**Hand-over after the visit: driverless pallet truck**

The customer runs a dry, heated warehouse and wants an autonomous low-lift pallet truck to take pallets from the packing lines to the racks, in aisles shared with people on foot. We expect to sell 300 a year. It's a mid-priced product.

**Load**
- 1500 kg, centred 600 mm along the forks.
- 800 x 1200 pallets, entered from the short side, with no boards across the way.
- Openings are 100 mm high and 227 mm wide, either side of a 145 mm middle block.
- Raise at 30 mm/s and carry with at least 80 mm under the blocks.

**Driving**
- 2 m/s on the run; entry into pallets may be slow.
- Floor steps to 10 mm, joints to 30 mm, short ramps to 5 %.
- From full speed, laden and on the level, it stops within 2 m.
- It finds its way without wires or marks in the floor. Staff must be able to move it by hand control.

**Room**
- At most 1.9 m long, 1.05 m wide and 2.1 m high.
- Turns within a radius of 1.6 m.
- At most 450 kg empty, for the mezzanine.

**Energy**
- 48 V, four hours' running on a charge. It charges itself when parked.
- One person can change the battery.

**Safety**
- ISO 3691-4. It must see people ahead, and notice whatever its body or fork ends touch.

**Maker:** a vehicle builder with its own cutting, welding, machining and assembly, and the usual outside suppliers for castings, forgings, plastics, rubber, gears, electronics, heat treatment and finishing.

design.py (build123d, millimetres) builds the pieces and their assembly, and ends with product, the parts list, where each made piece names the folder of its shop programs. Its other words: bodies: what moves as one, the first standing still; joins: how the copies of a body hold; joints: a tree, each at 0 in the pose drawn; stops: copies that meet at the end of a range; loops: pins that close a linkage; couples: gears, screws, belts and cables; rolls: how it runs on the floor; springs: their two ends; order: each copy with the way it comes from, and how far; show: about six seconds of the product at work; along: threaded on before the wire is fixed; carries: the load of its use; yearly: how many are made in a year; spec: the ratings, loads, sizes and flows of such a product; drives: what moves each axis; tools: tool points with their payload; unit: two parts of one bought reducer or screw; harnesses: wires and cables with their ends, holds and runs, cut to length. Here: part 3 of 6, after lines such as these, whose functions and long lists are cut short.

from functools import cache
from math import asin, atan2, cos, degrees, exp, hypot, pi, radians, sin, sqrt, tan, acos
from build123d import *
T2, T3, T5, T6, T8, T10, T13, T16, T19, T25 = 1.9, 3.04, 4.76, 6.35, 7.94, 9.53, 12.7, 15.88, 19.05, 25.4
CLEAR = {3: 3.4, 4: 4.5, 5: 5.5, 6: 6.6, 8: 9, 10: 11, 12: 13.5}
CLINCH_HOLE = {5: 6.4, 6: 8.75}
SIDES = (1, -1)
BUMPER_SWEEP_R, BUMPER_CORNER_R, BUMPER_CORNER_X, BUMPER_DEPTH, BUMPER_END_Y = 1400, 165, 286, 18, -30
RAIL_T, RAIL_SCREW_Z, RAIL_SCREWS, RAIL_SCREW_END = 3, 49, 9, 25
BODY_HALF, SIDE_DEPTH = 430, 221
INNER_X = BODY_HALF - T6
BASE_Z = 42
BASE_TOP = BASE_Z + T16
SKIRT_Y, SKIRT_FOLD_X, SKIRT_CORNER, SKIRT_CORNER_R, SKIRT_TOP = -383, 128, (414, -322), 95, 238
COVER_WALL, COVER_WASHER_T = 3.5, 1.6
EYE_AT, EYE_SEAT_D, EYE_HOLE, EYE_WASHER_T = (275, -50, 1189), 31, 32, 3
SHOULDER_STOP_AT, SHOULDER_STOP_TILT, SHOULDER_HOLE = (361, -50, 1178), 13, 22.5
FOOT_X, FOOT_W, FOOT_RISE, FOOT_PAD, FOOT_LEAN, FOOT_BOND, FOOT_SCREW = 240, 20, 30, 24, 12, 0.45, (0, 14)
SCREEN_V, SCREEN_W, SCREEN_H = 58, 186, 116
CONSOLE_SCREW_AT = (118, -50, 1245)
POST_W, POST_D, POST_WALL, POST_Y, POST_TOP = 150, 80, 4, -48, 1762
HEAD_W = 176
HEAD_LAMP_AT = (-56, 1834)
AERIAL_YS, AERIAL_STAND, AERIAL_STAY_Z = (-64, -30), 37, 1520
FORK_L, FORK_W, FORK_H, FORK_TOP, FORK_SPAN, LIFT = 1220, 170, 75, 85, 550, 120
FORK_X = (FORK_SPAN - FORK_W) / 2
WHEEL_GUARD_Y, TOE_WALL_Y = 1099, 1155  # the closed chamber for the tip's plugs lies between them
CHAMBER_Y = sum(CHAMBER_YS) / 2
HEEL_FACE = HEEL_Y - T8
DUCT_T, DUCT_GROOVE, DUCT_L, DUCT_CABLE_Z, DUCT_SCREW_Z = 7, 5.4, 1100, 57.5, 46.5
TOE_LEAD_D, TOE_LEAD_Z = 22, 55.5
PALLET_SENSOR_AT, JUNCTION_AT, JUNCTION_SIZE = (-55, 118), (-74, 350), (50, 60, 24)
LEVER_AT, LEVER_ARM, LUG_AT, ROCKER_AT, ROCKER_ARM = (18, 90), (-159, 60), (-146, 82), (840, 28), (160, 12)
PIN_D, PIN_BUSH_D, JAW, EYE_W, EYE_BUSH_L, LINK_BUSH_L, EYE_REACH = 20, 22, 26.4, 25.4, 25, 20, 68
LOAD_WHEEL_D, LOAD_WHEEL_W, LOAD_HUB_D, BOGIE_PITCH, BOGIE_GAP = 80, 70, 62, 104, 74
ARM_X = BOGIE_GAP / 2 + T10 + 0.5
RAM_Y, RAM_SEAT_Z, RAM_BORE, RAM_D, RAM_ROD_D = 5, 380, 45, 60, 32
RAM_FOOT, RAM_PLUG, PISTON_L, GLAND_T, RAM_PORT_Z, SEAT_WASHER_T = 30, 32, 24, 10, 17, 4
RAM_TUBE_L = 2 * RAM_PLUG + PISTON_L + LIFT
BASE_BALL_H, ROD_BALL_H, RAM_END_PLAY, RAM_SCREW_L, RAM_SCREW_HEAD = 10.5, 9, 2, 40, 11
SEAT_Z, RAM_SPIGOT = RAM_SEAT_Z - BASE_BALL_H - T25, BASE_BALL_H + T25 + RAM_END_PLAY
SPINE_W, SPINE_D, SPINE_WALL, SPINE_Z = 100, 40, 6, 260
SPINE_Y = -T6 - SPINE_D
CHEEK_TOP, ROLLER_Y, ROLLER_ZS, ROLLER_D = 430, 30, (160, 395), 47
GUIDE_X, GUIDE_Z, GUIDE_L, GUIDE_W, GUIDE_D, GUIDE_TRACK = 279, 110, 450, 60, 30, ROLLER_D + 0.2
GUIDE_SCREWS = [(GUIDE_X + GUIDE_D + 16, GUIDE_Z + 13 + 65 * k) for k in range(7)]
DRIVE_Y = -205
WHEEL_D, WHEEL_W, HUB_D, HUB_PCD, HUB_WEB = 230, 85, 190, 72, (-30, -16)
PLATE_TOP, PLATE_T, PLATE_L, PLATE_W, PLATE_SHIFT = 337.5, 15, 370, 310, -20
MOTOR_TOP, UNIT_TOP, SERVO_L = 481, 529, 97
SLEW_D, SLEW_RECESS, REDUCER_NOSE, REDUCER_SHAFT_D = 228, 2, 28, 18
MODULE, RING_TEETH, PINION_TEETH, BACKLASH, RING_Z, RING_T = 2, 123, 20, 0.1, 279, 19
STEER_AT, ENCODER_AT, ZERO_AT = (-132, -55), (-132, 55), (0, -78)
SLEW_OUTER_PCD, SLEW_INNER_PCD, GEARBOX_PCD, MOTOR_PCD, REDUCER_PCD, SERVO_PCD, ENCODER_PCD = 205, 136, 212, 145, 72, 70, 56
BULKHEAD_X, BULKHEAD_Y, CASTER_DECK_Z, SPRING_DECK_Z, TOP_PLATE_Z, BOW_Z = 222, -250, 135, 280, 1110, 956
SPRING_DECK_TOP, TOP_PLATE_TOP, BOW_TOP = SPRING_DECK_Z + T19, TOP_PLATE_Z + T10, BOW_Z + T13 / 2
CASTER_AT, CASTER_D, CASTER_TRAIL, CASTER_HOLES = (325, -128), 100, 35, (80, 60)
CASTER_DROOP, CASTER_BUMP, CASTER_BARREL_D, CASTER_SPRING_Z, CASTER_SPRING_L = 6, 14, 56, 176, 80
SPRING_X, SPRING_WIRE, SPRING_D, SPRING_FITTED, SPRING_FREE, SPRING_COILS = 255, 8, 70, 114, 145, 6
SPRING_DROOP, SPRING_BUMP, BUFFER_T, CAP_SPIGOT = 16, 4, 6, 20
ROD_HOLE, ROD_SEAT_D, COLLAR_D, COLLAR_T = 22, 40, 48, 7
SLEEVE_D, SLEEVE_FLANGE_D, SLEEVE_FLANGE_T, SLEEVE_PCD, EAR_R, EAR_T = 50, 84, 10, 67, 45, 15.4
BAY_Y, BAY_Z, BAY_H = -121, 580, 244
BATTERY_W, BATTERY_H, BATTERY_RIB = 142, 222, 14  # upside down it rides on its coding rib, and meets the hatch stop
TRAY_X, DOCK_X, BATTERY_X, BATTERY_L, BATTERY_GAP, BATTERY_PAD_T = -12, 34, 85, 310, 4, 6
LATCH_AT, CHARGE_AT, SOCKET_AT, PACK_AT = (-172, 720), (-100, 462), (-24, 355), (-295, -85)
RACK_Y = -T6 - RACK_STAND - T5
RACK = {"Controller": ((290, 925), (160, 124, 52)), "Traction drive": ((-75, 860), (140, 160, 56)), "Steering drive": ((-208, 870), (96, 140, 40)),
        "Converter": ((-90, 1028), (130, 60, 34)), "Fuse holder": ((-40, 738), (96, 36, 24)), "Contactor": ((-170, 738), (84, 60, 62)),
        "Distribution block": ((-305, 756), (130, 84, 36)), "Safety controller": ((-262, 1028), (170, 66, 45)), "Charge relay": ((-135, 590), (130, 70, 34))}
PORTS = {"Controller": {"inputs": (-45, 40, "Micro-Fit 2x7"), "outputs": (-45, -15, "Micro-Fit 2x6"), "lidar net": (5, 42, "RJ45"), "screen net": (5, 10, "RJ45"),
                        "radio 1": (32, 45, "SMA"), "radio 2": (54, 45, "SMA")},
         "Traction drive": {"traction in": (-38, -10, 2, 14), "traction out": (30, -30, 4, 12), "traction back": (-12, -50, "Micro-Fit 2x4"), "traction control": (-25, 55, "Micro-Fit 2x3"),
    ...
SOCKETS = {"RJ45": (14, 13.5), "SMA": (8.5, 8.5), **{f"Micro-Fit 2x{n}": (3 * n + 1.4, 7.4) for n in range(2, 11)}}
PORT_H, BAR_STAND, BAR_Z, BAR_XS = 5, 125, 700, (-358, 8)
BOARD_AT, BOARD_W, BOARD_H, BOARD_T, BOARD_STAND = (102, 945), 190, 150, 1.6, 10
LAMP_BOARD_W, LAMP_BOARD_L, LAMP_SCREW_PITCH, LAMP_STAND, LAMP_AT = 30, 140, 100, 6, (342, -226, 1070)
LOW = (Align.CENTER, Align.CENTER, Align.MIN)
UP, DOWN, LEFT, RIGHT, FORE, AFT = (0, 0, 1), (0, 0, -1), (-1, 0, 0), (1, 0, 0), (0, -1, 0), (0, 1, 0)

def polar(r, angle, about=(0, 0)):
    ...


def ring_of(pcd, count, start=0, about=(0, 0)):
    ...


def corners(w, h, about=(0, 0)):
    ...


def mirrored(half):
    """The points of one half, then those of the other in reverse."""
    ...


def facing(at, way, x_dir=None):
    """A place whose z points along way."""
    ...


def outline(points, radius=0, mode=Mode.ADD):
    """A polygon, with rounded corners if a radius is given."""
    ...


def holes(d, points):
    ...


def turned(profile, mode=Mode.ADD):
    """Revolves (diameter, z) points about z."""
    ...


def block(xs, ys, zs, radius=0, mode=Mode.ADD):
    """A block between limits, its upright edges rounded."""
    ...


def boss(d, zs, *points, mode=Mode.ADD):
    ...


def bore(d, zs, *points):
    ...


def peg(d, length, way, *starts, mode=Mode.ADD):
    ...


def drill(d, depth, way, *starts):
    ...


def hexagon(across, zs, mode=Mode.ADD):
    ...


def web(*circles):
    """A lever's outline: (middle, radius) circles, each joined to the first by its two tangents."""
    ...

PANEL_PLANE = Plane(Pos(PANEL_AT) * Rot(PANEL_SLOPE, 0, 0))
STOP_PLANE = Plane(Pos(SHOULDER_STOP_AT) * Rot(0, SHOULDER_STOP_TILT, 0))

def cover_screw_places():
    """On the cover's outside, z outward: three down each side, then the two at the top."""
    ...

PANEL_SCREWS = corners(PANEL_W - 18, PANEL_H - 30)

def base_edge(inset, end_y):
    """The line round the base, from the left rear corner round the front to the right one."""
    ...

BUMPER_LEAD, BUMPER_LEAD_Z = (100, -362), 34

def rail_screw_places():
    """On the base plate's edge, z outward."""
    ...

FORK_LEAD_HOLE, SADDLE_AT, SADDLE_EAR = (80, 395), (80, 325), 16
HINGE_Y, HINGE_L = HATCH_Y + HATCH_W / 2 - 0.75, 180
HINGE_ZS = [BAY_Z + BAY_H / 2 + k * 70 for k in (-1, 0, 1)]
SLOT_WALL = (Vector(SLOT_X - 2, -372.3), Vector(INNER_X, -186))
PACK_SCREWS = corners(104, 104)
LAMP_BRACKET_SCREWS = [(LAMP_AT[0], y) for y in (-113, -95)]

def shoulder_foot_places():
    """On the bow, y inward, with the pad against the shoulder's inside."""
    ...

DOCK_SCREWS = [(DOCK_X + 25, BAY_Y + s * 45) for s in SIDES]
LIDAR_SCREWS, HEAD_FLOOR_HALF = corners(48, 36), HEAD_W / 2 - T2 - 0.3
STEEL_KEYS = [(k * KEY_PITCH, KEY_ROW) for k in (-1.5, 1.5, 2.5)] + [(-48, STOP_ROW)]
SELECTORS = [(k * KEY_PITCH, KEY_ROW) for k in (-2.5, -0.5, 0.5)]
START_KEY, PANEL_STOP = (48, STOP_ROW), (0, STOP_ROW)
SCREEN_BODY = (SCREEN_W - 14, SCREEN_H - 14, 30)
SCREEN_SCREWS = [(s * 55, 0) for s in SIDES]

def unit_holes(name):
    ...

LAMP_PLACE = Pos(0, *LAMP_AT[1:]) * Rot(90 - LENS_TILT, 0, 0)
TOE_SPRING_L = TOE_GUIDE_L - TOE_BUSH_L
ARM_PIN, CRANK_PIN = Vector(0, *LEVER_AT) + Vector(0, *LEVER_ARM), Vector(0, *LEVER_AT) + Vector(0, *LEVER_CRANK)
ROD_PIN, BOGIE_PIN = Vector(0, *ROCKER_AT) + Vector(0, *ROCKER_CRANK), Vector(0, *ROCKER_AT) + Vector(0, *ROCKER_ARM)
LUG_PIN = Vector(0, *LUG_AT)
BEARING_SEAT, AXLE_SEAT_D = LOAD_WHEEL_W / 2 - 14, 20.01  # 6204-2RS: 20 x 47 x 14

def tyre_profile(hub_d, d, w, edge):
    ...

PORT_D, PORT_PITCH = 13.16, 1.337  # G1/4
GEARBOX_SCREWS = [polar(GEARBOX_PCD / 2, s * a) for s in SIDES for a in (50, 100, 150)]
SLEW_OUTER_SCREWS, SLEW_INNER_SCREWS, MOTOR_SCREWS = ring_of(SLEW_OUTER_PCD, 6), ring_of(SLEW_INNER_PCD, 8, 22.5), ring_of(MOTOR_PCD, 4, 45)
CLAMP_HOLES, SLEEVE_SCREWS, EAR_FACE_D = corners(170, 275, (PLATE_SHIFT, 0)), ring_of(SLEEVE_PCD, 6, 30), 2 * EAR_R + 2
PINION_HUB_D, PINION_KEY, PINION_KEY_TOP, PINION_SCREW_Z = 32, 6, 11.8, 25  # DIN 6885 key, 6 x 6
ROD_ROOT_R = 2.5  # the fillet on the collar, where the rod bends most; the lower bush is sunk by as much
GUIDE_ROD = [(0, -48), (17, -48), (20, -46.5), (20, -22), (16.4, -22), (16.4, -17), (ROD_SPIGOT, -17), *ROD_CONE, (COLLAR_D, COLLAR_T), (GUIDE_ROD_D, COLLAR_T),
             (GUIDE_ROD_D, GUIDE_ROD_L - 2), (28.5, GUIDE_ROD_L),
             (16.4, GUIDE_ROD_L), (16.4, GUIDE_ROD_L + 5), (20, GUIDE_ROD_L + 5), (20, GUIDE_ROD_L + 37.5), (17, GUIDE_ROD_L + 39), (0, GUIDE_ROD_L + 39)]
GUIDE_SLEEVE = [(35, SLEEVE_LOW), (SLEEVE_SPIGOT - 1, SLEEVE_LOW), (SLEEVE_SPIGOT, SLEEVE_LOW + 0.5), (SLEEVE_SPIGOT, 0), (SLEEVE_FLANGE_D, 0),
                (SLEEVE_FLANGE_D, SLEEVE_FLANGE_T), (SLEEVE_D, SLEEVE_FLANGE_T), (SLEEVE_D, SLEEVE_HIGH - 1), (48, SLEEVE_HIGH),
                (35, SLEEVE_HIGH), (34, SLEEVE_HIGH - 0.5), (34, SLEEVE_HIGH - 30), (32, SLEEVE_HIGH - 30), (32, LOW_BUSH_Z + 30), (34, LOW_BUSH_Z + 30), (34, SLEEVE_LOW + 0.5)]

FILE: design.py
SPRING_CAP = [(31.2, -CAP_SPIGOT), (48, -CAP_SPIGOT), (50, 1 - CAP_SPIGOT), (50, 0), (74, 0), (74, 8), (70, 10), (21, 10), (21, 0), (30.2, 0), (30.2, 0.5 - CAP_SPIGOT)]


def make_guide_rod():
    with BuildPart() as rod:
        turned(GUIDE_ROD)
        fillet(rod.edges().filter_by(GeomType.CIRCLE).sort_by_distance((0, 0, COLLAR_T))[0], ROD_ROOT_R)
    return rod.part


def make_guide_sleeve():
    with BuildPart() as sleeve:
        turned(GUIDE_SLEEVE)
        bore(8, (0, SLEEVE_FLANGE_T), *SLEEVE_SCREWS)
    return sleeve.part


def make_spring_cap():
    with BuildPart() as cap:
        turned(SPRING_CAP)
    return cap.part


def make_sleeve(outer, inner, length):
    with BuildPart() as sleeve:
        boss(outer, (0, length))
        bore(inner, (0, length))
    return sleeve.part


def make_suspension_spring():
    return make_sleeve(SPRING_D, SPRING_D - 2 * SPRING_WIRE, SPRING_FITTED)


TOE_SPRING_D, TOE_SPRING_WIRE, TOE_SPRING_FREE = 16.5, 1.4, 68


def make_toe_spring():
    return make_sleeve(TOE_SPRING_D, TOE_SPRING_D - 2 * TOE_SPRING_WIRE, TOE_SPRING_L)


# ---------------------------------------------------------------- Standard parts

SOCKET_KEY = {3: 2.5, 4: 3, 5: 4, 6: 5, 8: 6, 10: 8, 12: 10}
SMALL_KEY = {3: 2, 4: 2.5, 5: 3, 6: 4, 10: 6}


def shank(d, length):
    lead = min(0.12 * d, 0.6)
    return [(0, -length), (d - 2 * lead, -length), (d, lead - length)]


def make_cap_screw(d, length):
    head = {3: 5.5, 4: 7, 5: 8.5, 6: 10, 8: 13, 10: 16, 12: 18}[d]
    with BuildPart() as screw:
        turned([*shank(d, length), (d, 0), (head, 0), (head, 0.9 * d), (head - 0.2 * d, d), (0, d)])
        hexagon(SOCKET_KEY[d], (0.45 * d, d), Mode.SUBTRACT)
    return screw.part


def make_button_screw(d, length):
    head, h = {3: 5.7, 4: 7.6, 5: 9.5, 6: 10.5}[d], 0.55 * d
    with BuildPart() as screw:
        turned([*shank(d, length), (d, 0), (head, 0), (head, 0.15 * h), (0.9 * head, 0.4 * h), (0.45 * head, h), (0, h)])
        hexagon(SMALL_KEY[d], (0.35 * h, h), Mode.SUBTRACT)
    return screw.part


def make_sunk_screw(d, length):
    with BuildPart() as screw:
        turned([*shank(d, length), (d, -0.62 * d), (2.24 * d, 0), (0, 0)])
        hexagon(SMALL_KEY[d], (-0.44 * d, 0), Mode.SUBTRACT)
    return screw.part


def make_set_screw(d, length):
    with BuildPart() as screw:
        turned([*shank(d, length), (d, 0), (0, 0)])
        hexagon(d / 2, (-3, 0), Mode.SUBTRACT)
    return screw.part


def make_chin_screw():
    with BuildPart() as screw:
        turned([(0, -13), (0.8, -13), (3.9, -9.9), (3.9, 0), (7.4, 0), (7.4, 1.9), (4.9, 3.2), (0, 3.2)])
    return screw.part


def make_nut(d, across, h, collar=0):
    with BuildPart() as nut:
        hexagon(across, (0, h))
        if collar:
            turned([(0, h), (0.94 * across, h), (0.8 * across, h + collar), (0, h + collar)])
        bore(d, (0, h + collar))
    return nut.part


def make_channel_nut():
    with BuildPart() as nut:
        block((-7, 7), (-7, 7), (0, 6.5), 1)
        bore(8, (0, 6.5))
    return nut.part


def make_clinch_nut(d, body_d, body_h, shank_l):
    with BuildPart() as nut:
        turned([(d, -shank_l), (CLINCH_HOLE[d], -shank_l), (CLINCH_HOLE[d], 0), (body_d, 0), (body_d, body_h), (d, body_h)])
    return nut.part


def make_pin_clip():
    with BuildPart() as clip:
        with BuildSketch():
            Circle(23 / 2)
            holes(12, [(0, 0)])
            outline([(0, -5.3), (12, -5.3), (12, 5.3), (0, 5.3)], mode=Mode.SUBTRACT)
        extrude(amount=1.3)
    return clip.part


def make_shoulder_bolt(d, length):
    """ISO 7379"""
    size, reach, head, h, key = {12: (10, 16, 18, 9, 6), 16: (12, 18, 24, RAM_SCREW_HEAD, 8)}[d]
    with BuildPart() as screw:
        turned([*shank(size, length + reach), (size, -length), (d - 0.03, -length), (d - 0.03, 0), (head, 0), (head, h), (0, h)])
        hexagon(key, (h - 0.8 * key, h), Mode.SUBTRACT)
    return screw.part


def make_ball_seat(outside, inside, h):
    with BuildPart() as pair_of_washers:
        turned([(inside + 2, 0), (outside, 0), (outside, 0.7 * h), (outside - 4, 0.7 * h), (outside, 0.85 * h), (outside, h), (inside, h), (inside, 0.4 * h), (inside + 2, 0.45 * h)])
    return pair_of_washers.part


def make_standoff(d, across, length, stud):
    with BuildPart() as standoff:
        hexagon(across, (0, length))
        boss(d, (-stud, 0))
        bore(d, (max(length - 2.5 * d, 0.8), length))
    return standoff.part


def make_lifting_eye():
    with BuildPart() as eye:
        turned([*shank(12, 20.5), (12, 0), (30, 0), (30, 6), (16, 11), (0, 11)])
        with Locations(facing((0, 0, 26), RIGHT)):
            Torus(21, 4.9)
    return eye.part


def make_grommet(t):
    with BuildPart() as grommet:
        turned([(14, -2), (26, -2), (26, 0), (20, 0), (20, t), (22, t), (19, t + 2.5), (14, t + 2.5)])
    return grommet.part


def make_lead_bushing():
    with BuildPart() as bushing:
        turned([(20, -1.5), (25, -1.5), (25, 0), (TOE_LEAD_D + 0.1, 0), (TOE_LEAD_D + 0.1, T6 - 0.5), (TOE_LEAD_D - 0.5, T6), (21, T6), (19, T6 - 2.5), (19, -1)])
    return bushing.part


MOUNT_H, CORD_D, CORD_STAND = 6, 5, 5


def make_cord_clip():
    with BuildPart() as clip:
        block((-9, 9), (-9, 9), (0, 1.5), 2)
        peg(CORD_D + 3, 8, AFT, (0, -4, CORD_STAND))
        drill(CORD_D, 8, AFT, (0, -4, CORD_STAND))
        block((-1.7, 1.7), (-4, 4), (CORD_STAND, CORD_STAND + CORD_D), mode=Mode.SUBTRACT)
    return clip.part


def make_tie_mount():
    with BuildPart() as mount:
        block((-10, 10), (-10, 10), (0, 2), 2)
        block((-4, 4), (-4, 4), (2, MOUNT_H))
        block((-2.6, 2.6), (-4, 4), (2, 4), mode=Mode.SUBTRACT)
    return mount.part


def make_tie_saddle():
    with BuildPart() as saddle:
        add(make_tie_mount())
        block((-7, 7), (0, SADDLE_EAR + 7), (0, 2), 2)
        bore(CLEAR[4], (0, 2), (0, SADDLE_EAR))
    return saddle.part


# ---------------------------------------------------------------- Bought drive parts

AXLE_Z, LAYSHAFT_X, SLEW_TOP = WHEEL_D / 2, 72, PLATE_TOP - PLATE_T + SLEW_RECESS
BEVEL_RATIO, HELICAL_RATIO, REDUCER_RATIO = 6.4, 2.5, 35
REDUCER_L, MOTOR_L = UNIT_TOP - SERVO_L - PLATE_TOP, MOTOR_TOP - PLATE_TOP
# Jaw coupling of size 24 between motor and gearbox: it bears 0.22 mm of offset, and the pilots across the steering bearing leave 0.11
COUPLING_D, COUPLING_Z, COUPLING_GAP, COUPLING_HUB_L, COUPLING_JAW_L, JAW_BORE, JAW_ANGLE = 55, 295, 18, 20, 16, 34, 24
COUPLING_SCREW_Z = COUPLING_HUB_L / 2
# The lift cylinder's pressure adds to the brake's springs: 10 N m and 1.4 kN at the tyre when empty, 21 N m and 2.9 kN at the 98 bar of 1500 kg.
# That is 1.5 m/s2 laden, and holds on 15 %. The upper lift switch stops the pump short of the gland, so that the pressure is the load's own.
BRAKE_D, BRAKE_H, BRAKE_PCD, BRAKE_GRIP, BRAKE_SHAFT_D, BRAKE_DISC_ZS = 112, 46, 96, 30, 20, (5, 14)
BRAKE_SCREWS, BRAKE_PORT_WAY, BRAKE_PLUG_WAY = ring_of(BRAKE_PCD, 3, 90), Vector(*polar(1, 150)), Vector(FORE)
BRAKE_PORT, BRAKE_PLUG = BRAKE_PORT_WAY * (BRAKE_D / 2 + 2) + Vector(0, 0, 34), BRAKE_PLUG_WAY * (BRAKE_D / 2 - 12) + Vector(0, 0, BRAKE_H + 6)


def make_slewing_outer_ring():
    z = PLATE_TOP - PLATE_T
    with BuildPart() as ring:
        turned([(170.2, z - 20), (SLEW_D - 0.08, z - 20), (SLEW_D - 0.08, SLEW_TOP - 0.5), (SLEW_D - 1, SLEW_TOP), (170.2, SLEW_TOP), (170.2, z - 7), (178.2, z - 11), (170.2, z - 15)])
        bore(10, (z - 20, SLEW_TOP), *SLEW_OUTER_SCREWS)
    return ring.part


def make_slewing_inner_ring():
    z, low = PLATE_TOP - PLATE_T, RING_Z + RING_T
    with BuildPart() as ring:
        turned([(110, low), (170, low), (170, z - 15), (178, z - 11), (170, z - 7), (170, z - 2.5), (110, z - 2.5)])
        bore(8, (low, low + 18), *SLEW_INNER_SCREWS)
        bore(10, (z - 7, z), ZERO_AT)  # index for the zero switch
    return ring.part


def make_gearbox_case():
    with BuildPart() as case:
        turned([(0, RING_Z - 20), (236, RING_Z - 20), (236, RING_Z), (89.95, RING_Z), (89.95, RING_Z + 7), (88, RING_Z + 8), (0, RING_Z + 8)])
        with BuildSketch(Plane.XY.offset(236)):
            web(((0, 0), 34), ((LAYSHAFT_X, 0), 59))
        extrude(amount=39)
        with BuildSketch(Plane.YZ.offset(47)):
            web(((0, AXLE_Z), 68), ((0, 205), 52))
        leg = extrude(amount=66, mode=Mode.PRIVATE)
        add(leg.fillet(12, leg.faces().sort_by(Axis.X)[-1].edges()))
        with Locations(facing((0, 0, AXLE_Z), RIGHT)):
            Cone(50, 64, 47, align=LOW)
        bore(CLEAR[8], (RING_Z - 20, RING_Z), *GEARBOX_SCREWS)
        bore(40.1, (244, RING_Z + 8))
        bore(106, (244, 266), (LAYSHAFT_X, 0))
        bore(20.1, (170, 244), (LAYSHAFT_X, 0))
        drill(45.1, 107, RIGHT, (0, 0, AXLE_Z))
        drill(120, 40, RIGHT, (58, 0, AXLE_Z))
    return case.part


def jaws(count, start, angle, zs):
    """The claws of a coupling half, or the legs of its spider."""
    with BuildSketch(Plane.XY.offset(zs[0])) as plan:
        for k in range(count):
            outline([polar(r, start + 360 * k / count + s * angle / 2) for r, s in ((5, -1), (COUPLING_D, -1), (COUPLING_D, 1), (5, 1))])
        Circle(COUPLING_D / 2, mode=Mode.INTERSECT)
        holes(JAW_BORE, [(0, 0)])
    extrude(plan.sketch, zs[1] - zs[0])


def make_gearbox_input():
    """It ends in the coupling's lower half; the motor's shaft hangs free in its bore."""
    with BuildPart() as shaft:
        boss(40, (244.1, COUPLING_Z))
        boss(COUPLING_D, (RING_Z + 9, COUPLING_Z))
        jaws(4, -22.5, JAW_ANGLE, (COUPLING_Z, COUPLING_Z + COUPLING_JAW_L))
        bore(30, (RING_Z + 1, COUPLING_Z))
    return shaft.part


def make_coupling_spider():
    with BuildPart() as spider:
        boss(JAW_BORE, (0, COUPLING_GAP))
        jaws(8, 0, 45 - JAW_ANGLE, (2, COUPLING_GAP - 2))
        bore(29, (0, COUPLING_GAP))
    return spider.part


def make_coupling_hub():
    with BuildPart() as hub:
        boss(COUPLING_D, (0, COUPLING_HUB_L))
        jaws(4, 22.5, JAW_ANGLE, (-COUPLING_JAW_L, 0))
        bore(22, (0, COUPLING_HUB_L))
        block((0, 13.8), (-3, 3), (0, COUPLING_HUB_L), mode=Mode.SUBTRACT)  # DIN 6885 key, 6 x 6
        drill(5, COUPLING_D, LEFT, (0, 0, COUPLING_SCREW_Z))
    return hub.part


def make_gearbox_layshaft():
    with BuildPart() as shaft:
        turned([(0, AXLE_Z + 38), (12, AXLE_Z + 38), (17.5, AXLE_Z + 56), (17.5, 174), (20, 174), (20, 244.1), (103, 244.1), (103, 265.9), (0, 265.9)])
    return shaft.part


def make_gearbox_output():
    face = HUB_WEB[1]
    with BuildPart() as shaft:
        turned([(0, face - 12), (48, face - 12), (49.95, face - 11), (49.95, face), (94, face), (94, -0.2), (45, -0.2), (45, 78.5), (76, 78.5), (112, 81.3), (112, 97.8), (45, 97.8), (45, 106), (0, 106)])
        bore(10, (face, 0), *ring_of(HUB_PCD, 6))
    return shaft.part


def servo_case(size, length, flange, pilot, pcd, screw, shaft_d):
    with BuildPart() as case:
        block((-size / 2, size / 2), (-size / 2, size / 2), (0, length), size / 16)
        for x, y in ring_of(pcd, 4, 45):
            block(sorted((x * 0.78, x * 2)), sorted((y * 0.78, y * 2)), (flange, length), screw * 0.8, Mode.SUBTRACT)
        boss(pilot - 0.03, (-3, 0))
        bore(CLEAR[screw], (0, flange), *ring_of(pcd, 4, 45))
        bore(shaft_d + 0.1, (-3, length * 0.8))
        bore(size * 0.55 + 1, (flange + 4, length * 0.6))
    return case.part


def servo_rotor(size, length, flange, shaft_d, reach, key, key_l):
    with BuildPart() as rotor:
        boss(shaft_d, (-reach, length * 0.8 - 0.1))
        boss(size * 0.55, (flange + 4.2, length * 0.6 - 0.2))
        block((0, shaft_d / 2 + 0.4 * key), (-key / 2, key / 2), (2 - reach, 2 - reach + key_l))
    return rotor.part


def make_traction_motor():
    with BuildPart() as motor:
        add(servo_case(130, MOTOR_L, 12, 110, MOTOR_PCD, 8, 22))
        block((-98, -64), (-19, 36), (MOTOR_L - 62, MOTOR_L - 20), 3)  # power and feedback sockets
        bore(BRAKE_SHAFT_D + 0.1, (0, MOTOR_L))
        bore(6, (MOTOR_L - 14, MOTOR_L), *BRAKE_SCREWS)
    return motor.part


def make_traction_rotor():
    with BuildPart() as rotor:
        add(servo_rotor(130, MOTOR_L, 12, 22, 55, 6, 45))
        boss(BRAKE_SHAFT_D, (0, MOTOR_L + BRAKE_DISC_ZS[1] + 6))
        block((0, BRAKE_SHAFT_D / 2 + 2.5), (-3, 3), (MOTOR_L + 2, MOTOR_L + BRAKE_DISC_ZS[1] + 5))
    return rotor.part


def make_brake_body():
    with BuildPart() as body:
        turned([(36, 0), (BRAKE_D, 0), (BRAKE_D, BRAKE_H - 2), (BRAKE_D - 4, BRAKE_H), (0, BRAKE_H), (0, 22), (36, 22)])
        bore(86, (BRAKE_DISC_ZS[0] - 0.1, BRAKE_DISC_ZS[1] + 0.1))
        peg(18, 6, -BRAKE_PORT_WAY, BRAKE_PORT)
        drill(10, 10, -BRAKE_PORT_WAY, BRAKE_PORT)
        peg(10, 6, DOWN, BRAKE_PLUG)
        with Locations(*[(x, y, BRAKE_H) for x, y in BRAKE_SCREWS]):
            CounterBoreHole(CLEAR[6] / 2, 11 / 2, BRAKE_H - BRAKE_GRIP, BRAKE_H)
    return body.part


def make_brake_disc():
    hub = (2, BRAKE_DISC_ZS[1] + 6)
    with BuildPart() as disc:
        boss(84, BRAKE_DISC_ZS)
        boss(34, hub)
        bore(BRAKE_SHAFT_D, hub)
        block((0, BRAKE_SHAFT_D / 2 + 2.8), (-3, 3), hub, mode=Mode.SUBTRACT)  # DIN 6885 key, 6 x 6
    return disc.part


def make_steering_motor():
    with BuildPart() as motor:
        add(servo_case(60, SERVO_L, 7, 50, SERVO_PCD, 5, 14))
        block((-48, -29), (-18, 18), (SERVO_L - 40, SERVO_L - 12), 3)
    return motor.part


def make_steering_rotor():
    return servo_rotor(60, SERVO_L, 7, 14, 30, 5, 16)


def make_reducer_case():
    """Its nose carries the output bearing down through the plate to the pinion's hub."""
    way = REDUCER_SHAFT_D + 0.1
    with BuildPart() as case:
        turned([(way, -REDUCER_NOSE), (48, -REDUCER_NOSE), (49.97, 1 - REDUCER_NOSE), (49.97, 0), (84, 0), (84, 8), (60, 8), (60, REDUCER_L - 26), (way, REDUCER_L - 26)])
        block((-30, 30), (-30, 30), (REDUCER_L - 26, REDUCER_L), 4)
        bore(50, (REDUCER_L - 4, REDUCER_L))
        bore(26.1, (12, REDUCER_L))
        bore(48, (12, 50))
        bore(CLEAR[5], (0, 8), *ring_of(REDUCER_PCD, 4))
        bore(5, (REDUCER_L - 12, REDUCER_L), *ring_of(SERVO_PCD, 4, 45))
    return case.part


def make_reducer_output():
    low, d = RING_Z - PLATE_TOP, REDUCER_SHAFT_D - 0.02  # 270 MPa at the steering's peak torque
    with BuildPart() as shaft:
        turned([(0, low), (d - 1, low), (d, low + 0.5), (d, 12.1), (46, 12.1), (46, 49.9), (0, 49.9)])
        block((0, PINION_KEY_TOP - 0.3), (0.01 - PINION_KEY / 2, PINION_KEY / 2 - 0.01), (low + 1, low + 29))
    return shaft.part


def make_reducer_input():
    with BuildPart() as coupling:
        boss(26, (50.1, REDUCER_L - 6))
        bore(14, (REDUCER_L - 30, REDUCER_L))
        block((0, 9.3), (-2.5, 2.5), (REDUCER_L - 30, REDUCER_L), mode=Mode.SUBTRACT)
    return coupling.part


ENCODER_L = 62


def make_steering_encoder():
    with BuildPart() as case:
        turned([(10.1, -14), (29.95, -14), (29.95, 0), (66, 0), (66, 4), (44, 4), (44, ENCODER_L - 12), (12, ENCODER_L - 12), (12, ENCODER_L), (0, ENCODER_L), (0, 30), (10.1, 30)])
        bore(CLEAR[4], (0, 4), *ring_of(ENCODER_PCD, 3, 60))
    return case.part


def make_encoder_shaft():
    with BuildPart() as shaft:
        boss(9.98, (RING_Z + 9 - PLATE_TOP, 29.9))
    return shaft.part


def make_barrel_sensor(nose, length):
    """M12 x 1, with its lock nut on z = 0."""
    with BuildPart() as sensor:
        boss(12, (-nose, length - nose))
        hexagon(17, (0, 4))
    return sensor.part


def make_caster_plate():
    """Flange and spring barrel; the plunger's collar runs between its two steps."""
    top, low, high = CASTER_SPRING_Z + CASTER_SPRING_L, CASTER_SPRING_Z - 8 - CASTER_DROOP, CASTER_SPRING_Z + CASTER_BUMP
    with BuildPart() as plate:
        block((-50, 50), (-40, 40), (CASTER_DECK_Z - 6, CASTER_DECK_Z), 8)
        turned([(0, CASTER_DECK_Z), (CASTER_BARREL_D, CASTER_DECK_Z), (CASTER_BARREL_D, top + 4), (CASTER_BARREL_D - 4, top + 6), (0, top + 6)])
        bore(42.1, (CASTER_DECK_Z - 6, top))
        bore(48.1, (low, high))
        bore(CLEAR[8], (CASTER_DECK_Z - 6, CASTER_DECK_Z), *corners(*CASTER_HOLES))
    return plate.part


def make_caster_plunger():
    z = CASTER_SPRING_Z
    with BuildPart() as plunger:
        turned([(28.1, 111.1), (42, 111.1), (42, z - 8), (48, z - 8), (48, z), (0, z), (0, 160.1), (34.1, 160.1), (34.1, 153.9), (28.1, 153.9)])
    return plunger.part


def make_caster_fork():
    with BuildPart() as fork:
        turned([(0, 103), (74, 103), (74, 111), (28, 111), (28, 154), (34, 154), (34, 160), (0, 160)])
        with BuildSketch(Plane.YZ.offset(20.5), Plane.YZ.offset(-25.5)):
            outline([(-24, 106), (CASTER_TRAIL - 12, 38), (CASTER_TRAIL + 16, 38), (26, 106)], 2)
        extrude(amount=5)
        peg(15, 57, RIGHT, (-28.5, CASTER_TRAIL, CASTER_D / 2))
    return fork.part


def make_caster_wheel():
    with BuildPart() as wheel:
        turned(tyre_profile(15.1, CASTER_D, 40, 3))
    return wheel.part


ROLLER_W = GUIDE_X + GUIDE_D - T6 - FORK_SPAN / 2 - 0.2


def make_guide_roller():
    with BuildPart() as roller:
        turned([*shank(16, 38), (16, -T16), (15.97, -T16), (15.97, 0), (30, 0), (30, 3), (ROLLER_D, 3), (ROLLER_D, ROLLER_W - 3), (ROLLER_D - 2, ROLLER_W - 2), (18, ROLLER_W - 2), (18, ROLLER_W), (0, ROLLER_W)])
    return roller.part


PUMP_PORT, HOSE_BEND, HOSE_END_WAY, HOSE_END_L = Vector(44, 22, 153), Vector(0, 0, 6), Vector(0, 1, 1).normalized(), 50
PILOT_PORT, PILOT_END_L = Vector(44, -22, 153), 28

def make_power_pack():
    """Tank, valve block and motor stand one on the other."""
    with BuildPart() as pack:
        block((-64, 64), (-64, 64), (0, 10), 8)
        boss(104, (10, 125))
        block((-44, 44), (-44, 44), (125, 180), 3)
        boss(80, (180, 320))
        block((-28, 28), (-74, -34), (265, 315), 4)  # motor relay
        peg(36, 48, FORE, (-20, -44, 153))  # lowering valve
        peg(19, 14, FORE, (22, -44, 153))  # relief valve
        drill(PORT_D, 12, LEFT, PUMP_PORT)  # pressure port
        drill(10, 10, LEFT, PILOT_PORT)  # gauge port, on the cylinder's side of the check valve
        bore(CLEAR[8], (0, 10), *PACK_SCREWS)
    return pack.part


ELBOW_L, ELBOW_REACH, ELBOW_RISE = 40, 55, 70  # the hose lies in one bow of R 90 or more, and bears R 75


def make_hose_end():
    with BuildPart() as fitting:
        boss(PORT_D, (-10, 0))
        hexagon(19, (0, 12))
        peg(16, HOSE_END_L, HOSE_END_WAY, HOSE_BEND)
        bore(6, (-10, HOSE_BEND.Z + 2.5))
        drill(5, HOSE_END_L, HOSE_END_WAY, HOSE_BEND)
    return fitting.part


def make_pilot_end():
    with BuildPart() as fitting:
        boss(10, (-8, 0))
        hexagon(14, (0, 12))
        boss(8, (12, PILOT_END_L))
        bore(2, (-8, PILOT_END_L))
    return fitting.part


def make_port_elbow():
    with BuildPart() as elbow:
        boss(PORT_D, (-10, 0))
        hexagon(17, (0, ELBOW_L + 9))
        peg(16, ELBOW_REACH, LEFT, (0, 0, ELBOW_L))  # with the hose's ferrule
        bore(6, (-10, ELBOW_L + 3.5))
        drill(5, ELBOW_REACH, LEFT, (0, 0, ELBOW_L))
    return elbow.part


# ---------------------------------------------------------------- Bought electrics

# Depth from the base plate's edge, and height: the strip's T foot sits in the rail, which backs it over its whole height
BUMPER_FOOT = [(7, 54), (5.5, 54), (5.5, 56), (RAIL_T, 56), (RAIL_T, 27), (5.5, 27), (5.5, 29), (7, 29)]
BUMPER_SECTION = [(7, 24), (14, 24), (BUMPER_DEPTH, 28), (BUMPER_DEPTH, 35), (10, 39), (10, 47), (17, 51), (17, 56), (13, 59), (7, 59), *BUMPER_FOOT]
RAIL_SECTION = [(7, 25), (0, 25), (0, 57.8), (7, 57.8), *BUMPER_FOOT]


def round_the_base(section):
    path = base_edge(BUMPER_DEPTH, BUMPER_END_Y)
    with BuildSketch(Plane(path @ 0, x_dir=(path % 0).cross(Vector(UP)), z_dir=-(path % 0))) as profile:
        outline(section)
    sweep(profile.sketch, path=path)


def make_bumper_strip():
    with BuildPart() as strip:
        round_the_base(BUMPER_SECTION)
    return strip.part


def make_bumper_rail():
    with BuildPart() as rail:
        round_the_base(RAIL_SECTION)
        for place in rail_screw_places():
            with Locations(place * Pos(0, 0, RAIL_T)):
                CounterSinkHole(CLEAR[4] / 2, 9 / 2, RAIL_T + 1, 90)
        drill(13, 80, FORE, (*BUMPER_LEAD, BUMPER_LEAD_Z))
    return rail.part


def make_floor_scanner():
    with BuildPart() as scanner:
        block((-30, 30), (-30, 30), (0, 34), 6)
        block((-14, 14), (28, 43), (0, 24), 3)
        bore(5, (0, 12), (22, 0), (-22, 0))
    return scanner.part


def make_scanner_optics():
    with BuildPart() as optics:
        turned([(0, 34), (44, 34), (44, 40), (52, 68), (48, 72), (0, 72)])
    return optics.part


def make_lidar_base():
    with BuildPart() as base:
        block((-32.5, 32.5), (-32.5, 32.5), (0, 24), 8)
        boss(20, (-8, 0))
        bore(3, (0, 8), *LIDAR_SCREWS)
    return base.part


def make_lidar_dome():
    with BuildPart() as dome:
        boss(56, (24, 82))
        fillet(dome.edges().sort_by(Axis.Z)[-1], 21)
    return dome.part


def make_panel_body(bezel_d, bezel_h, depth):
    """The fixed part of a 22 mm panel device."""
    with BuildPart() as body:
        turned([(0, -depth), (20, -depth), (20, -16), (22, -16), (22, 0), (bezel_d, 0), (bezel_d, bezel_h / 2), (bezel_d - bezel_h, bezel_h), (0, bezel_h)])
    return body.part


def make_stop_mushroom():
    with BuildPart() as cap:
        turned([(0, 4), (22, 4), (22, 14), (32, 17), (32, 23), (22, 27), (0, 28)])
    return cap.part


def make_push_button():
    with BuildPart() as button:
        add(make_panel_body(27, 4, 34))
        boss(18, (4, 7))
    return button.part


def make_selector():
    with BuildPart() as selector:
        add(make_panel_body(27, 5, 34))
        block((-3, 3), (-10, 10), (5, 17), 2)
    return selector.part


def make_head_lamp():
    with BuildPart() as lamp:
        add(make_panel_body(46, 2, 22))
        boss(44, (1, 22))
        fillet(lamp.edges().sort_by(Axis.Z)[-1], 12)
    return lamp.part


def make_touchscreen():
    w, h, depth = SCREEN_BODY
    with BuildPart() as screen:
        block((-SCREEN_W / 2, SCREEN_W / 2), (-SCREEN_H / 2, SCREEN_H / 2), (0, 5), 4)
        block((-w / 2, w / 2), (-h / 2, h / 2), (-depth, 0), 3)
        block((-78, 78), (-45, 45), (3, 5), mode=Mode.SUBTRACT)
        bore(4, (4.4, 5), *[(85.5, k * 14) for k in (-1, 0, 1)])  # status lamps
        bore(4, (-depth, 9 - depth), *SCREEN_SCREWS)
    return screen.part


def make_screen_glass():
    with BuildPart() as glass:
        block((-78, 78), (-45, 45), (3, 4.2))
    return glass.part


def make_speaker():
    with BuildPart() as speaker:
        block((-50, 50), (-46, 46), (0, 30), 10)
        turned([(0, 0), (76, 0), (26, 12), (0, 9)], Mode.SUBTRACT)
        bore(4, (0, 10), (44, 0), (-44, 0))
    return speaker.part


def make_aerial():
    with BuildPart() as aerial:
        boss(10, (-9, 0))
        hexagon(13, (0, 6))
        boss(9, (6, 42))
        with Locations(facing((0, 0, AERIAL_STAND), AFT)):
            Cone(4.2, 3, 138, align=LOW)
    return aerial.part


def make_hand_control():
    with BuildPart() as pendant:
        with BuildSketch(Plane.XZ):
            outline([(-40, 0), (36, 0), (42, 30), (36, 68), (-22, 68), (-58, 56)], 5)
        extrude(amount=32, both=True)
        block((-18, 16), (-18, 18), (-108, 0), 9)
        block((0, 36), (-12, 12), (-108, -92), 5)
        block((30, 36), (-10, 10), (-100, 0), 2)  # hand guard
        block((-4, 10), (-33, -30), (28, 54), mode=Mode.SUBTRACT)
        peg(16, 14, (-0.95, 0, -0.31), (-42, -14, 34), (-42, 14, 34))
    return pendant.part


def make_pendant_socket():
    with BuildPart() as socket:
        boss(16, (-12, 0))
        hexagon(19, (0, 4))
        boss(14, (4, 10))
    return socket.part


JUNCTION_HOLES = [(s * 14, JUNCTION_SIZE[1] / 2 + 7) for s in SIDES]
JUNCTION_SCREWS = [(x + JUNCTION_AT[0], z + JUNCTION_AT[1]) for x, z in JUNCTION_HOLES]


def make_fork_junction():
    w, h, depth = JUNCTION_SIZE
    with BuildPart() as box:
        block((-w / 2, w / 2), (-h / 2, h / 2), (0, depth), 4)
        block((-w / 2, w / 2), (0, h / 2 + 14), (0, 3), 4)
        bore(CLEAR[4], (0, 3), *JUNCTION_HOLES)
    return box.part


def make_rack_unit(name):
    w, h, depth = RACK[name][1]
    with BuildPart() as unit:
        block((-w / 2, w / 2), (-h / 2, h / 2), (0, 5), 3)
        block((12 - w / 2, w / 2 - 12), (2 - h / 2, h / 2 - 2), (5, depth), 5)
        bore(CLEAR[4], (0, 5), *unit_holes(name))
        for x, z, kind, *pitch in PORTS[name].values():
            wide, high = (kind * pitch[0], pitch[0]) if pitch else SOCKETS[kind]
            mouth = (depth + PORT_H - 2, depth + PORT_H)
            block((x - wide / 2 - 1, x + wide / 2 + 1), (z - high / 2 - 1, z + high / 2 + 1), (depth, mouth[1]))
            if pitch:
                bore(0.6 * high, mouth, *[(x + (k - (kind - 1) / 2) * high, z) for k in range(kind)])
            else:
                block((x - wide / 2, x + wide / 2), (z - high / 2, z + high / 2), mouth, mode=Mode.SUBTRACT)
    return unit.part


def make_battery():
    with BuildPart() as battery:
        block((0, BATTERY_L), (-BATTERY_W / 2, BATTERY_W / 2), (0, BATTERY_H), 8)
        chamfer(battery.edges().group_by(Axis.Z)[0], 3)
        block((0, BATTERY_L), (-10, 10), (BATTERY_H, BATTERY_H + BATTERY_RIB), 4)
        block((BATTERY_L, INNER_X - BATTERY_X - BATTERY_GAP), (-20, 20), (60, 180), 4)
        block((BATTERY_L, BATTERY_L + 18), (-23, 23), (72, 168), mode=Mode.SUBTRACT)
        pins = [(0, s * 30, 50) for s in SIDES]
        peg(14, 13, LEFT, *pins)
        with Locations(*[facing(at, LEFT) * Pos(0, 0, 13) for at in pins]):
            Cone(7, 5, 5, align=LOW)
    return battery.part


DOCK_H = 100


def make_battery_dock():
    with BuildPart() as dock:
        block((DOCK_X, BATTERY_X), (BAY_Y - 66, BAY_Y + 66), (0, DOCK_H), 4)
        with Locations(*[facing((BATTERY_X, BAY_Y + s * 30, 50), RIGHT) for s in SIDES]):
            CounterSinkHole(14.1 / 2, 18 / 2, 20, 60)
        bore(6, (0, 14), *DOCK_SCREWS)
    return dock.part


CHARGE_BARS = [(0, 19), (0, -19)]


def make_charge_block():
    with BuildPart() as body:
        block((-75, 75), (-40, 40), (0, 20), 14)
        block((-16, 16), (-26, 26), (-14, 0), 8)
        with Locations((62, 0, 20), (-62, 0, 20)):
            CounterBoreHole(CLEAR[6] / 2, 11.5 / 2, 10, 20)
        with Locations(*CHARGE_BARS):
            add(make_charge_bar(screwed=False), mode=Mode.SUBTRACT)
    return body.part


def make_charge_bar(screwed=True):
    with BuildPart() as bar:
        block((-50, 50), (-7, 7), (17, 23), 3)
        block((-50, 50), (-10, 10), (14, 17), 3)
        if screwed:
            bore(9, (21, 23))
            hexagon(3, (19, 21), Mode.SUBTRACT)
    return bar.part


def make_charge_socket():
    with BuildPart() as socket:
        block((-19, 19), (-36, 36), (0, 4), 6)
        block((-18, 18), (-22, 23), (4, 16), 6)
        boss(36, (16, 36), (0, 5))
        boss(21.6, (-22, 0))
        bore(CLEAR[4], (0, 4), (0, 29), (0, -29))
    return socket.part


def make_hinge_leaf(side):
    """side 1 carries the pin and the outer knuckles."""
    with BuildPart() as leaf:
        block(sorted((side * 3.6, side * 21)), (-HINGE_L / 2, HINGE_L / 2), (0, 1.5))
        for k in range(side < 0, 5, 2):
            y = k * HINGE_L / 5 - HINGE_L / 2
            peg(6, HINGE_L / 5 - 0.3, AFT, (0, y + 0.15, 3.2))
            block(sorted((0, side * 4)), (y + 0.15, y + HINGE_L / 5 - 0.15), (0.3, 1.5))
        peg(3 if side > 0 else 3.1, HINGE_L - 0.3, AFT, (0, 0.15 - HINGE_L / 2, 3.2), mode=Mode.ADD if side > 0 else Mode.SUBTRACT)
        bore(CLEAR[4], (0, 1.5), *[(side * 13, z - HINGE_ZS[1]) for z in HINGE_ZS])
    return leaf.part


def make_latch_housing():
    with BuildPart() as housing:
        turned([(14.1, -16), (22, -16), (22, 0), (28, 0), (26, 3), (18.1, 3), (18.1, -2), (14.1, -2)])
    return housing.part


def make_latch_spindle():
    with BuildPart() as cam:
        turned([(0, -16.1), (14, -16.1), (14, -1.9), (18, -1.9), (18, 3), (0, 3)])
        block((-4, 4), (-4, 4), (-18.9, -16.1))
        block((-1, 1), (-9, 9), (0, 3), mode=Mode.SUBTRACT)
        bore(5, (-19, -8))
    return cam.part


def make_latch_tongue():
    with BuildPart() as tongue:
        block((-35, 9), (-9, 9), (-19, -16.1))
        block((-35, -24), (-9, 9), (-19, -T6 - 2.5))
        for z, xs, half in ((-T6 - 2.5, (-35, -24), 9), (-T6, (-28, -24), 2.5)):  # the ramp draws the hatch shut
            with BuildSketch(Plane.XY.offset(z)):
                outline([(xs[0], -half), (xs[1], -half), (xs[1], half), (xs[0], half)])
        loft()
        block((-4, 4), (-4, 4), (-19, -16), mode=Mode.SUBTRACT)
    return tongue.part


def make_battery_pad():
    with BuildPart() as pad:
        block((-12.5, 12.5), (-12.5, 12.5), (0, BATTERY_PAD_T), 3)
    return pad.part


def make_o_ring(bore_d, cord):
    with BuildPart() as ring:
        Torus((bore_d + cord) / 2, cord / 2)
    return ring.part


# ---------------------------------------------------------------- Where the copies stand; of a pair, the first is on the +x side

def across(x, y=0.0, z=0.0):
    """For a plate drawn in (y, z), its thickness toward +x."""
    return facing((x, y, z), RIGHT)


def frontal(y, x=0.0, z=0.0):
    """For a plate drawn in (x, z), its thickness toward -y."""
    return facing((x, y, z), FORE)


def pair(x, t, y=0.0, z=0.0, about=0.0):
    """Two plates, x to either side of about."""
    return [across(about + x, y, z), across(about - x - t, y, z)]


def spots(place, points, z=0.0, way=UP):
    return [place * facing((x, y, z), way) for x, y in points]


def meshed(at):
    """Turns a pinion so that it meshes with the ring gear."""
    angle = degrees(atan2(at[1], at[0]))
    return Pos(*at) * Rot(0, 0, angle * (1 + RING_TEETH / PINION_TEETH) + 180 + 180 / PINION_TEETH)


HOME = Location()
UNIT, ON_PLATE = Pos(0, DRIVE_Y, 0), Pos(0, DRIVE_Y, PLATE_TOP)
WHEEL, SERVO = across(0, DRIVE_Y, AXLE_Z), ON_PLATE * Pos(*STEER_AT, REDUCER_L)
STEER_PINION, ENCODER_PINION = UNIT * Pos(0, 0, RING_Z - 0.5) * meshed(STEER_AT), UNIT * Pos(0, 0, RING_Z + 9) * meshed(ENCODER_AT)
COUPLING, BRAKE = UNIT * Pos(0, 0, COUPLING_Z + COUPLING_GAP), UNIT * Pos(0, 0, MOTOR_TOP)
RAM = Pos(0, RAM_Y, RAM_SEAT_Z + RAM_FOOT)
GLAND = RAM * facing((0, 0, RAM_TUBE_L), DOWN)
PANEL = PANEL_PLANE.offset(T3).location
SCREEN = PANEL * Pos(0, SCREEN_V)
BOARD = frontal(RACK_Y - BOARD_STAND, *BOARD_AT)
CHARGE = facing((-BODY_HALF, *CHARGE_AT), LEFT)
FORK_XS, SPRING_ATS = (FORK_X, -FORK_X), mirrored([(SPRING_X, DRIVE_Y)])
CASTERS = [Pos(s * CASTER_AT[0], CASTER_AT[1]) for s in SIDES]
LAMPS = [Pos(s * LAMP_AT[0], 0, 0) * LAMP_PLACE for s in SIDES]
STOPS = [PANEL * Pos(*PANEL_STOP), STOP_PLANE.location, Pos(-SHOULDER_STOP_AT[0], *SHOULDER_STOP_AT[1:]) * Rot(0, -SHOULDER_STOP_TILT, 0)]
HEAD_LAMPS = [facing((s * HEAD_W / 2, *HEAD_LAMP_AT), (s, 0, 0)) for s in SIDES]
LOAD_WHEELS = [across(x, BOGIE_PIN.Y + s * BOGIE_PITCH / 2, BOGIE_PIN.Z) for x in FORK_XS for s in SIDES]
WHEEL_BEARINGS = [wheel * facing((0, 0, s * BEARING_SEAT), (0, 0, s)) for wheel in LOAD_WHEELS for s in SIDES]
ROD_WAY, LINK_WAY = (ROD_PIN - CRANK_PIN).normalized(), (ARM_PIN - LUG_PIN).normalized()
ROD_EYES = [Plane(pin + Vector(x, 0, 0), x_dir=RIGHT, z_dir=way).location for x in FORK_XS for pin, way in ((CRANK_PIN, ROD_WAY), (ROD_PIN, -ROD_WAY))]
JOINT_PINS = [facing((s * (FORK_X - JAW / 2 - T10), pin.Y, pin.Z), (s, 0, 0), UP if pin is CRANK_PIN else DOWN) for s in SIDES for pin in (LUG_PIN, ARM_PIN, CRANK_PIN, ROD_PIN)]
BOGIE_PINS = [facing((x - ARM_X - T10, BOGIE_PIN.Y, BOGIE_PIN.Z), RIGHT, UP) for x in FORK_XS]
TOES = [frontal(TOE_WALL_Y, x) for x in FORK_XS]
SLOT_WAY = (SLOT_WALL[1] - SLOT_WALL[0]).normalized()
CONSOLE_STAND = round(CONSOLE_SCREW_AT[2] - COVER_WALL - TOP_PLATE_TOP, 2)

# Cable tie mounts: what each sticks on, where, the way it faces, and the way the bundle runs
TIES = {
    **{f"rack {k}": ("Controller plate-1", (x, RACK_Y, 968), FORE, LEFT) for k, x in enumerate((-60, -155, -280), 1)},
    "rack 4": ("Controller plate-1", (-365, RACK_Y, 890), FORE, DOWN),
    "left": ("Left wall-1", (-INNER_X, -100, 570), RIGHT, UP),
    **{f"back {k}": ("Back wall-1", (x, -T6, z), FORE, DOWN) for k, (x, z) in enumerate(((72, 710), (110, 560), (110, 450)), 1)},
    "back 4": ("Back wall-1", (200, -T6, 490), FORE, RIGHT),
    "back 5": ("Back wall-1", (366, -T6, 460), FORE, UP),
    "back 6": ("Back wall-1", (-285, -T6, 655), FORE, RIGHT),
    "back 7": ("Back wall-1", (250, -T6, 370), FORE, RIGHT),
    "tray": ("Battery tray-1", (150, -110, BAY_Z - T3), DOWN, LEFT),
    "deck 1": ("Spring deck-1", (340, -190, SPRING_DECK_TOP), UP, FORE),
    "deck 2": ("Pump deck-1", (-370, -205, SPRING_DECK_TOP), UP, FORE),
    "deck 3": ("Caster deck-1", (250, -320, CASTER_DECK_Z + T13), UP, LEFT),
    "skirt": ("Skirt-1", (BUMPER_LEAD[0], SKIRT_Y + T3, 125), AFT, DOWN),
    "motor": ("Traction motor-1", (0, DRIVE_Y - 65, 440), FORE, DOWN),
    **{f"heel {k}": ("Heel plate-1", (-88, HEEL_FACE, z), FORE, DOWN) for k, z in enumerate((265, 170), 1)},
    **{f"heel {k}": ("Heel plate-1", (x, HEEL_FACE, DUCT_CABLE_Z - 10), FORE, RIGHT) for k, x in enumerate((-30, 50), 3)},
    **{f"toe {k}": (fork, (s * (FORK_X - 54), CHAMBER_Y + 4, FORK_TOP - T6), DOWN, (s, 0, 0)) for k, s, fork in zip((1, 2), SIDES, ("Right fork-1", "Left fork-1"))},
    "top 1": ("Top plate-1", (250, -108, TOP_PLATE_Z), DOWN, RIGHT),
    "top 2": ("Top plate-1", (-250, -108, TOP_PLATE_Z), DOWN, LEFT),
    "post": ("Post-1", (30, POST_Y + POST_D / 2 - POST_WALL, 1190), FORE, UP),
    "head": ("Head floor-1", (0, -125, POST_TOP + T3), UP, FORE),
}

PLACES = {
    # Chassis
    "Base plate": [Pos(0, 0, BASE_Z)],
    "Back wall": [frontal(0)],
    "Right wall": [across(INNER_X)],
    "Left wall": [across(-BODY_HALF)],
    "Spine": [Pos(0, SPINE_Y, SPINE_Z)],
    "Cylinder seat": [Pos(0, RAM_Y, SEAT_Z)],
    "Skirt": [HOME],
    "Name plate": [HOME],
    "Slot wall": [Pos(0, 0, BASE_TOP) * Plane(SLOT_WALL[0], x_dir=SLOT_WAY, z_dir=SLOT_WAY.cross(Vector(UP))).location * Pos(0, 0, -T3),
                  Pos(0, 0, BASE_TOP) * Plane((-SLOT_WALL[0].X, SLOT_WALL[0].Y), x_dir=(-SLOT_WAY.X, SLOT_WAY.Y), z_dir=(SLOT_WAY.Y, SLOT_WAY.X)).location],
    "Bulkhead": pair(BULKHEAD_X, T6),
    "Caster deck": [Pos(0, 0, CASTER_DECK_Z), Pos(0, 0, CASTER_DECK_Z + T13) * Rot(0, 180, 0)],
    "Spring deck": [Pos(0, 0, SPRING_DECK_Z)],
    "Pump deck": [Pos(0, 0, SPRING_DECK_Z)],
    "Link lug": [place for x in FORK_XS for place in pair(JAW / 2, T10, *LUG_AT, x)],
    "Top plate": [Pos(0, 0, TOP_PLATE_Z)],
    "Eye boss": spots(HOME, mirrored([EYE_AT[:2]]), TOP_PLATE_TOP),
    "Stop bracket": [HOME, Pos(0, 2 * SHOULDER_STOP_AT[1]) * Rot(0, 0, 180)],
    "Cover bow": [Pos(0, 0, BOW_Z - T13 / 2)],
    "Cover tab": [place * Pos(0, 0, -COVER_WALL - T6 - 0.3) * Rot(0, 0, 180 * (place.position.X < 0)) for place in cover_screw_places()[:6]],
    "Panel frame": [HOME],
    "Tray ledge": [Pos(0, 0, BAY_Z - T3 - T5)],
    "Hatch stop": [across(INNER_X - T5, BAY_Y - 50, BAY_Z + BAY_H + 3)],
    "Guide channel": [Pos(s * (GUIDE_X + GUIDE_D), ROLLER_Y, GUIDE_Z) * Rot(0, 0, s * 90) for s in SIDES],
    "Guide foot": [frontal(T8), Rot(0, 0, 180) * frontal(0)],
    "Guide screw": spots(frontal(T8), mirrored(GUIDE_SCREWS), way=DOWN),
    "Channel nut": spots(frontal(-T6), mirrored(GUIDE_SCREWS)),
    "Bumper rail": [HOME],
    "Rail screw": [place * Pos(0, 0, RAIL_T) for place in rail_screw_places()],
    "Bumper strip": [HOME],
    "Caster plate": CASTERS,
    "Caster spring": [place * Pos(0, 0, CASTER_SPRING_Z) for place in CASTERS],
    "Caster plunger": CASTERS,
    "Caster fork": CASTERS,
    "Caster wheel": [place * across(0, CASTER_TRAIL, CASTER_D / 2) for place in CASTERS],
    "Caster screw": [spot for place in CASTERS for spot in spots(place, corners(*CASTER_HOLES), CASTER_DECK_Z - 6, DOWN)],
    # Covers
    "Front cover": [HOME],
    "Right vent": [HOME],
    "Left vent": [HOME],
    "Cover washer": cover_screw_places() + spots(HOME, mirrored([CONSOLE_SCREW_AT[:2]]), CONSOLE_SCREW_AT[2]),
    "Cover screw": [place * Pos(0, 0, COVER_WASHER_T) for place in cover_screw_places()],
    "Right shoulder": [HOME],
    "Left shoulder": [HOME],
    "Shoulder foot": shoulder_foot_places(),
    "Shoulder screw": [place * facing((*FOOT_SCREW, -T13), DOWN) for place in shoulder_foot_places()],
    "Right lens": [HOME],
    "Left lens": [HOME],
    "Eye washer": spots(HOME, mirrored([EYE_AT[:2]]), EYE_AT[2]),
    "Lifting eye": spots(HOME, mirrored([EYE_AT[:2]]), EYE_AT[2] + EYE_WASHER_T),
    "Console": [HOME],
    "Console standoff": spots(HOME, mirrored([CONSOLE_SCREW_AT[:2]]), TOP_PLATE_TOP),
    "Console screw": spots(HOME, mirrored([CONSOLE_SCREW_AT[:2]]), CONSOLE_SCREW_AT[2] + COVER_WASHER_T),
    "Control panel": [PANEL_PLANE.location],
    "Panel screw": spots(PANEL, PANEL_SCREWS),
    "Touchscreen": [SCREEN],
    "Screen glass": [SCREEN],
    "Screen clamp": [SCREEN],
    "Screen screw": spots(SCREEN, SCREEN_SCREWS, -SCREEN_BODY[2] - T2, DOWN),
    "Push button": spots(PANEL, STEEL_KEYS),
    "Start button": spots(PANEL, [START_KEY]),
    "Selector": spots(PANEL, SELECTORS),
    "Stop switch": STOPS,
    "Stop mushroom": STOPS,
    "Panel nut": spots(PANEL, [*STEEL_KEYS, START_KEY, *SELECTORS, PANEL_STOP], -T3, DOWN),
    "Stop nut": [place * facing((0, 0, -COVER_WALL), DOWN) for place in STOPS[1:]],
    "Lamp bracket": [Pos(s * LAMP_AT[0], 0, 0) for s in SIDES],
    "Bracket screw": spots(HOME, mirrored(LAMP_BRACKET_SCREWS), TOP_PLATE_TOP + T3),
